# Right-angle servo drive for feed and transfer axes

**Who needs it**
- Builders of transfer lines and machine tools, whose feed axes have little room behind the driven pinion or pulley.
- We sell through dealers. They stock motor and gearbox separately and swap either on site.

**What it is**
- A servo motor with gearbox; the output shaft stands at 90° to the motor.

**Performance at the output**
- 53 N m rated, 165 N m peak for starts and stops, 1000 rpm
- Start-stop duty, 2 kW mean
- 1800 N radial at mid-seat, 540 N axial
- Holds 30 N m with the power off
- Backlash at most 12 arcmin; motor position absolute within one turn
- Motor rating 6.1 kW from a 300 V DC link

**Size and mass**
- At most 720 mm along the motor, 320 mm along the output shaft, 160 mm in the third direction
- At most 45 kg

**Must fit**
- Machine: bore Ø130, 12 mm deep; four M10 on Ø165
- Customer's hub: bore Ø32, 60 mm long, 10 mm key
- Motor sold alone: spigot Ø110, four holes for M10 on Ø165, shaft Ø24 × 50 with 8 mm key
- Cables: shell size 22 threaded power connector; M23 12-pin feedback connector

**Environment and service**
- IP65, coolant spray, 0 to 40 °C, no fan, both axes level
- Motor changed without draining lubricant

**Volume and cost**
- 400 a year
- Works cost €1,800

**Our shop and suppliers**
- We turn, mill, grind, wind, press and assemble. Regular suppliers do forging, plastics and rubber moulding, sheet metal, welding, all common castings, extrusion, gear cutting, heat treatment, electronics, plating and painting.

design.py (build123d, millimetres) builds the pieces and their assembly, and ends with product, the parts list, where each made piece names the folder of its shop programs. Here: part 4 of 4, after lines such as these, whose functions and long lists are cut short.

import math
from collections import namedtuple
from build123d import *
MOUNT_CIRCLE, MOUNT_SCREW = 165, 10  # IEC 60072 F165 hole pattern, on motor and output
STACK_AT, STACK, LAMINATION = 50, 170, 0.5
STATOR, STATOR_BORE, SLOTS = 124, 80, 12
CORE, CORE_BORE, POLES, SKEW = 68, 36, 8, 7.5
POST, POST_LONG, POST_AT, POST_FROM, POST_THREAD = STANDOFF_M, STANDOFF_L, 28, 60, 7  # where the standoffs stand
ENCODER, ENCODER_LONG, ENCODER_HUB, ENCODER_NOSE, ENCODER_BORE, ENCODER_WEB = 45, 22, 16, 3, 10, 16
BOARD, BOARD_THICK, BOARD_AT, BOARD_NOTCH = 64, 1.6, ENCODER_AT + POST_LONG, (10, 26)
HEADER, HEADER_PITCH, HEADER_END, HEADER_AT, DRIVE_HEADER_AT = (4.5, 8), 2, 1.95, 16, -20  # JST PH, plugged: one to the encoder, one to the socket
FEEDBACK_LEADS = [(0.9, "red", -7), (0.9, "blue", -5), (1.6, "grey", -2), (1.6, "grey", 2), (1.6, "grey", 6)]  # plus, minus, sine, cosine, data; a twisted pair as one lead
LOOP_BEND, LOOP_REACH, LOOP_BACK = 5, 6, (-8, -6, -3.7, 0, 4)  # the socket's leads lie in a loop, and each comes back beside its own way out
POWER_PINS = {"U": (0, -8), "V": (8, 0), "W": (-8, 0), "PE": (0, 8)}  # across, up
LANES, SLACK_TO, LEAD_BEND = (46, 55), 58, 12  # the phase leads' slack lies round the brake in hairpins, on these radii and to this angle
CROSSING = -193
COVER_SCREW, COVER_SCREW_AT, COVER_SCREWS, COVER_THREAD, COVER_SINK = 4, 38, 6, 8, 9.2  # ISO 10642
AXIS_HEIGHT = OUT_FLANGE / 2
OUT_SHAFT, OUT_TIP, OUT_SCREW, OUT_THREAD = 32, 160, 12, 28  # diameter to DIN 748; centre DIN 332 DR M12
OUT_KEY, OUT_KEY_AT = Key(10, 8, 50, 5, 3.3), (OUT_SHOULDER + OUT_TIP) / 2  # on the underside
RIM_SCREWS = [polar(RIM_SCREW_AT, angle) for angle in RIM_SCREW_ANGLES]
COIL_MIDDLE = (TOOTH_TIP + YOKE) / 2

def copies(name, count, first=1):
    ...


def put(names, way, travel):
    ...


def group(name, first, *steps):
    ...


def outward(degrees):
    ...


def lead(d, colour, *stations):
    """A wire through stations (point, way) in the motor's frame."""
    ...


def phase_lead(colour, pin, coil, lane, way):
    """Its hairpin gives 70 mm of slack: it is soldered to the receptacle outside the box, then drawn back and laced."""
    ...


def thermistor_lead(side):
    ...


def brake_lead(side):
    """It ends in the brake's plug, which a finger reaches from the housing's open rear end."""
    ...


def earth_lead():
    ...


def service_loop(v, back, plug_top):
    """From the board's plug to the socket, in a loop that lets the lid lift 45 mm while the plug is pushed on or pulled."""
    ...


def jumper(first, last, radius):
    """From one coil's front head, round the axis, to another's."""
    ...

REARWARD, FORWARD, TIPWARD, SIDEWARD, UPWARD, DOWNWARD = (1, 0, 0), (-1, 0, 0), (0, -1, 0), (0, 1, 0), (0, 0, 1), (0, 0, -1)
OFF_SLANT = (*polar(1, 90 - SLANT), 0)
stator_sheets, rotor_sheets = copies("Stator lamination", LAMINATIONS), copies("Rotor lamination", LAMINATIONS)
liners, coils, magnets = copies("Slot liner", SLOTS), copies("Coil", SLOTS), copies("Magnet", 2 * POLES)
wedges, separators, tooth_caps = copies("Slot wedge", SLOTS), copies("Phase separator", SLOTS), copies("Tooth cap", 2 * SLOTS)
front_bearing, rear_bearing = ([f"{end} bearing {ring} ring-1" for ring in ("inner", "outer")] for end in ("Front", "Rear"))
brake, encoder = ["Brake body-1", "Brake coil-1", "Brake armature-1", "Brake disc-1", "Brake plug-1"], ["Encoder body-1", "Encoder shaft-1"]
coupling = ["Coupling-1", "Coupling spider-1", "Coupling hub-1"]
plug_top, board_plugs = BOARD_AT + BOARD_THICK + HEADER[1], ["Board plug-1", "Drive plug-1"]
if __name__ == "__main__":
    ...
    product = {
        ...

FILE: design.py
        # Rails; drive, contactor and stop circuit stand in the machine's cabinet:
        #   U, V, W: the drive's inverter, 300 V DC link, fused; crests of 32 A continuous and 100 A peak -> power receptacle -> 6 mm2 leads -> four coils a phase, in star
        #   PE: power receptacle -> 6 mm2 lead -> lug on the connector box's bare floor, on a screw of its own that goes on into the housing; the box's foot bears
        #       bare on the housing, and serrated washers bond the lid and the receptacle's shell, with the cable's screen, to the box
        #   24 V, 0.5 A: the cabinet's brake relay -> power receptacle -> two leads -> brake plug -> brake coil; without current the brake holds
        #   thermistor: two leads -> power receptacle -> the drive's temperature input, to be set to trip at 130 C, as the motor's rating plate states
        #   8 V, 0.1 A: the drive's feedback input -> feedback socket -> nine-way plug -> board (5 V regulator, motor data memory) -> eight-way plug -> plus, minus and three pairs -> encoder
        "cables": [
            phase_lead("black", POWER_PINS["U"], 0, LANES[0], 1), phase_lead("brown", POWER_PINS["V"], 1, LANES[1], 1), phase_lead("grey", POWER_PINS["W"], -1, LANES[1], -1),
            earth_lead(), *[wire(side) for wire in (brake_lead, thermistor_lead) for side in (1, -1)],
            *[jumper(first + 3 * k, first + 3 * k + 3, COIL_MIDDLE + 3.2 * first) for first in (-1, 0, 1) for k in range(3)],
            jumper(8, 9, COIL_MIDDLE - 3.2), jumper(9, 10, COIL_MIDDLE),  # the star point
            *[lead(d, colour, ((ENCODER / 2, v / 2, BOARD_AT - 8), (1, 0, 0)), ((POST_AT + 0.5, v / 2, BOARD_AT - 2), (0, 0, 1)), ((POST_AT + 0.5, v / 2, plug_top), (0, 0, 1)),
                   (((POST_AT + HEADER_AT) / 2, 0.75 * v, plug_top + 6), (-1, 0, 0)), ((HEADER_AT, v, plug_top), (0, 0, -1))) for d, colour, v in FEEDBACK_LEADS],
            *[lead(d, colour, *service_loop(v, back, plug_top)) for (d, colour, v), back in zip(FEEDBACK_LEADS, LOOP_BACK)],
        ],
        # Screws without a safety washer go in with threadlocker. The wound stack is impregnated with resin under vacuum and baked before it is bonded in.
        # Seals go on over a sleeve, and the motor's is packed with grease. The rear bearing is pressed on by its inner ring; a guide stud leads the shield
        # to the brake's holes. The clamp screw stays slack until the motor is bolted on, and is then tightened through the adapter's access hole.
        # The gearbox, with its motor level, is filled to the axes with 0.3 l of synthetic oil of grade 220 before its upper plug. These have no step
        "order": [
            {"put": ["Gear housing-1"]},
            group("pinion", "Pinion shaft-1", put("Taper bearing cone-1", REARWARD, 95)),
            group("neck", "Neck-1", put("Taper bearing cup-1", FORWARD, 20), put("Taper bearing cup-2", REARWARD, 90), put("@pinion", FORWARD, 95),
                  put("Taper bearing cone-2", REARWARD, 90), put("Locknut-1", REARWARD, 75), put("Seal sleeve-1", REARWARD, 65), put("Pinion seal-1", REARWARD, 65),
                  {"put": ["Pinion key-1"], "path": [[0, -8, 0], [55, 0, 0]]},
                  group("coupling", coupling, put("Clamp screw-1", UPWARD, 40)), put("@coupling", REARWARD, 55),
                  put("Gearbox dowel-2", FORWARD, 10), put("Pinion shim-1", FORWARD, 60), put("Neck O-ring-1", FORWARD, 55), put("Gearbox dowel-3", REARWARD, 10), put("Gearbox plate-1", SIDEWARD, 20)),
            put("@neck", REARWARD, 60), put(copies("Neck screw", 4), REARWARD, 100),
            group("output", "Output shaft-1", put("Wheel key-1", DOWNWARD, 15), put("Bevel wheel-1", TIPWARD, 155), put("Wheel spacer-1", TIPWARD, 115),
                  put("Output bearing cone-1", TIPWARD, 100), put("Taper bearing cone-3", SIDEWARD, 25)),
            put("@output", TIPWARD, 125),
            group("flange", "Output flange-1", put("Output bearing cup-1", SIDEWARD, 35), put("Gearbox dowel-1", SIDEWARD, 10), put("Wheel shim-1", SIDEWARD, 20), put("Flange O-ring-1", SIDEWARD, 15)),
            put("@flange", TIPWARD, 105), put(copies("Rim screw", len(RIM_SCREWS)), SIDEWARD, 20),
            group("cover", "Blind cover-1", put("Taper bearing cup-3", TIPWARD, 20), put("Cover shim-1", TIPWARD, 25), put("Small O-ring-1", TIPWARD, 25)),
            put("@cover", SIDEWARD, 30), put(copies("Cover screw", COVER_SCREWS), SIDEWARD, 15), put("Output seal-1", TIPWARD, 75), put("Output key-1", DOWNWARD, 15),
            put("Plug ring-2", DOWNWARD, 10), put("Oil plug-2", DOWNWARD, 15), put("Plug ring-1", UPWARD, 10), put("Oil plug-1", UPWARD, 15),
            group("adapter", "Adapter-1", put("Adapter O-ring-1", FORWARD, 15), put("Motor O-ring-1", REARWARD, 15)),
            put("@adapter", REARWARD, 40), put(copies("Adapter screw", 4), REARWARD, 50),
            group("stator stack", stator_sheets[0], *[put(name, REARWARD, 2) for name in stator_sheets[1:]], put(liners, REARWARD, STACK + 10),
                  put(tooth_caps[:SLOTS], FORWARD, 10), put(tooth_caps[SLOTS:], REARWARD, 10), *[{"put": [name], "in_place": "wound"} for name in coils],
                  put(separators, REARWARD, STACK + 30), put(wedges, REARWARD, STACK + 25), put("Thermistor-1", SIDEWARD, 10)),
            group("rotor stack", rotor_sheets[0], *[put(name, REARWARD, 2) for name in rotor_sheets[1:]]),
            group("front shield", "Front shield-1", put(front_bearing, REARWARD, 30), put("Bore circlip-1", REARWARD, 15), put("Front O-ring-1", REARWARD, 15)),
            group("rotor", "Motor shaft-1", put("Balancing ring-1", REARWARD, 285), put("@rotor stack", REARWARD, 275), put("Balancing ring-2", REARWARD, 105),
                  *[put(name, outward(k * 360 / POLES + (0.5 - k // POLES) * SKEW), 10) for k, name in enumerate(magnets)], {"put": ["Bandage-1"], "in_place": "wound"},
                  put("Brake key-1", TIPWARD, 15), put("@front shield", FORWARD, 90), put("Shaft circlip-1", FORWARD, 65), put("Motor seal-1", FORWARD, 60), put("Motor key-1", TIPWARD, 15)),
            group("rear shield", "Rear shield-1", put("Wave washer-1", FORWARD, 25), put("Rear O-ring-1", FORWARD, 15), put("Small O-ring-2", REARWARD, 15)),
            group("encoder", encoder, put("Torque arm-1", FORWARD, 10), put(copies("Arm screw", 3), FORWARD, 10)),
            group("board", "Feedback board-1", put(board_plugs, REARWARD, 10)),
            group("encoder lid", "Encoder lid-1", put("Feedback socket-1", REARWARD, 15)),  # its leads are plugged on the board before the lid goes on
            group("motor", "Motor housing-1", put("Stator pin-1", SIDEWARD, 15), put("@stator stack", FORWARD, 225), put("Shield dowel-1", FORWARD, 10), put("Shield dowel-2", REARWARD, 10),
                  put("Foot gasket-1", SIDEWARD, 10), put("Connector box-1", SIDEWARD, 10), put(copies("Foot screw", 4), SIDEWARD, 55),
                  put("Receptacle gasket-1", FORWARD, 25), put("Power receptacle-1", FORWARD, 25), put(copies("Bond washer", 4), FORWARD, 25), put(copies("Receptacle screw", 4), FORWARD, 25),
                  put("Earth lug-1", SIDEWARD, 50), put("Earth washer-1", SIDEWARD, 50), put("Earth screw-1", SIDEWARD, 65),
                  put("Lid gasket-1", OFF_SLANT, 10), put("Connector lid-1", OFF_SLANT, 10), put(copies("Bond washer", 2, 5), OFF_SLANT, 15), put(copies("Connector lid screw", 2), OFF_SLANT, 25),
                  put("@rotor", FORWARD, 310), put(copies("Shield screw", 8), FORWARD, 35), put(brake, REARWARD, 80), put(rear_bearing, REARWARD, 40),
                  put("@rear shield", REARWARD, 45), put(copies("Shield screw", 4, 9), REARWARD, 30), put(copies("Brake ring", 3), REARWARD, 25), put(copies("Brake screw", 3), REARWARD, 40),
                  put("@encoder", REARWARD, 15), put("Small washer-1", REARWARD, 10), put("Encoder screw-1", REARWARD, 30), put(copies("Standoff", 3), REARWARD, 30), put("@board", REARWARD, 10),
                  put(copies("Board screw", 3), REARWARD, 10), put("Encoder housing-1", REARWARD, 55), put(copies("Encoder housing screw", 3), REARWARD, 25),
                  put("Encoder gasket-1", REARWARD, 10), put("@encoder lid", REARWARD, 10), put(copies("Encoder lid screw", 3), REARWARD, 15), put("Rating plate-1", UPWARD, 10)),
            put("@motor", REARWARD, 60), put(copies("Lock washer", 4), REARWARD, 10), put(copies("Motor screw", 4), REARWARD, 45), put("Access plug-1", UPWARD, 15),
        ],
        "show": [{"move": {"output": 360}, "seconds": 2}, {"move": {"output": 180}, "seconds": 1}, {"move": {"output": 270}, "seconds": 0.7},
                 {"move": {"output": -90}, "seconds": 1.6}, {"move": {"output": 0}, "seconds": 0.7}],
        "stands": False,
        "mounted": ["Output flange-1"],
        "spec": {
            "grams": 37000,
            "volts": 300, "watts": 6100, "ip": 65,  # the DC link; stall torque times rated speed
            "mates": [["Output flange-1", f"PCD {MOUNT_CIRCLE}"]],
            "loads": [{"joint": "output", "newton_metres": 165}, {"on": "Output shaft-1", "newtons": 1800, "way": [0, 0, -1], "at": [CROSSING, -OUT_KEY_AT, AXIS_HEIGHT]},
                      {"on": "Output shaft-1", "newtons": 540, "way": [0, 1, 0], "at": [CROSSING, -OUT_TIP, AXIS_HEIGHT]}],
        },
    }
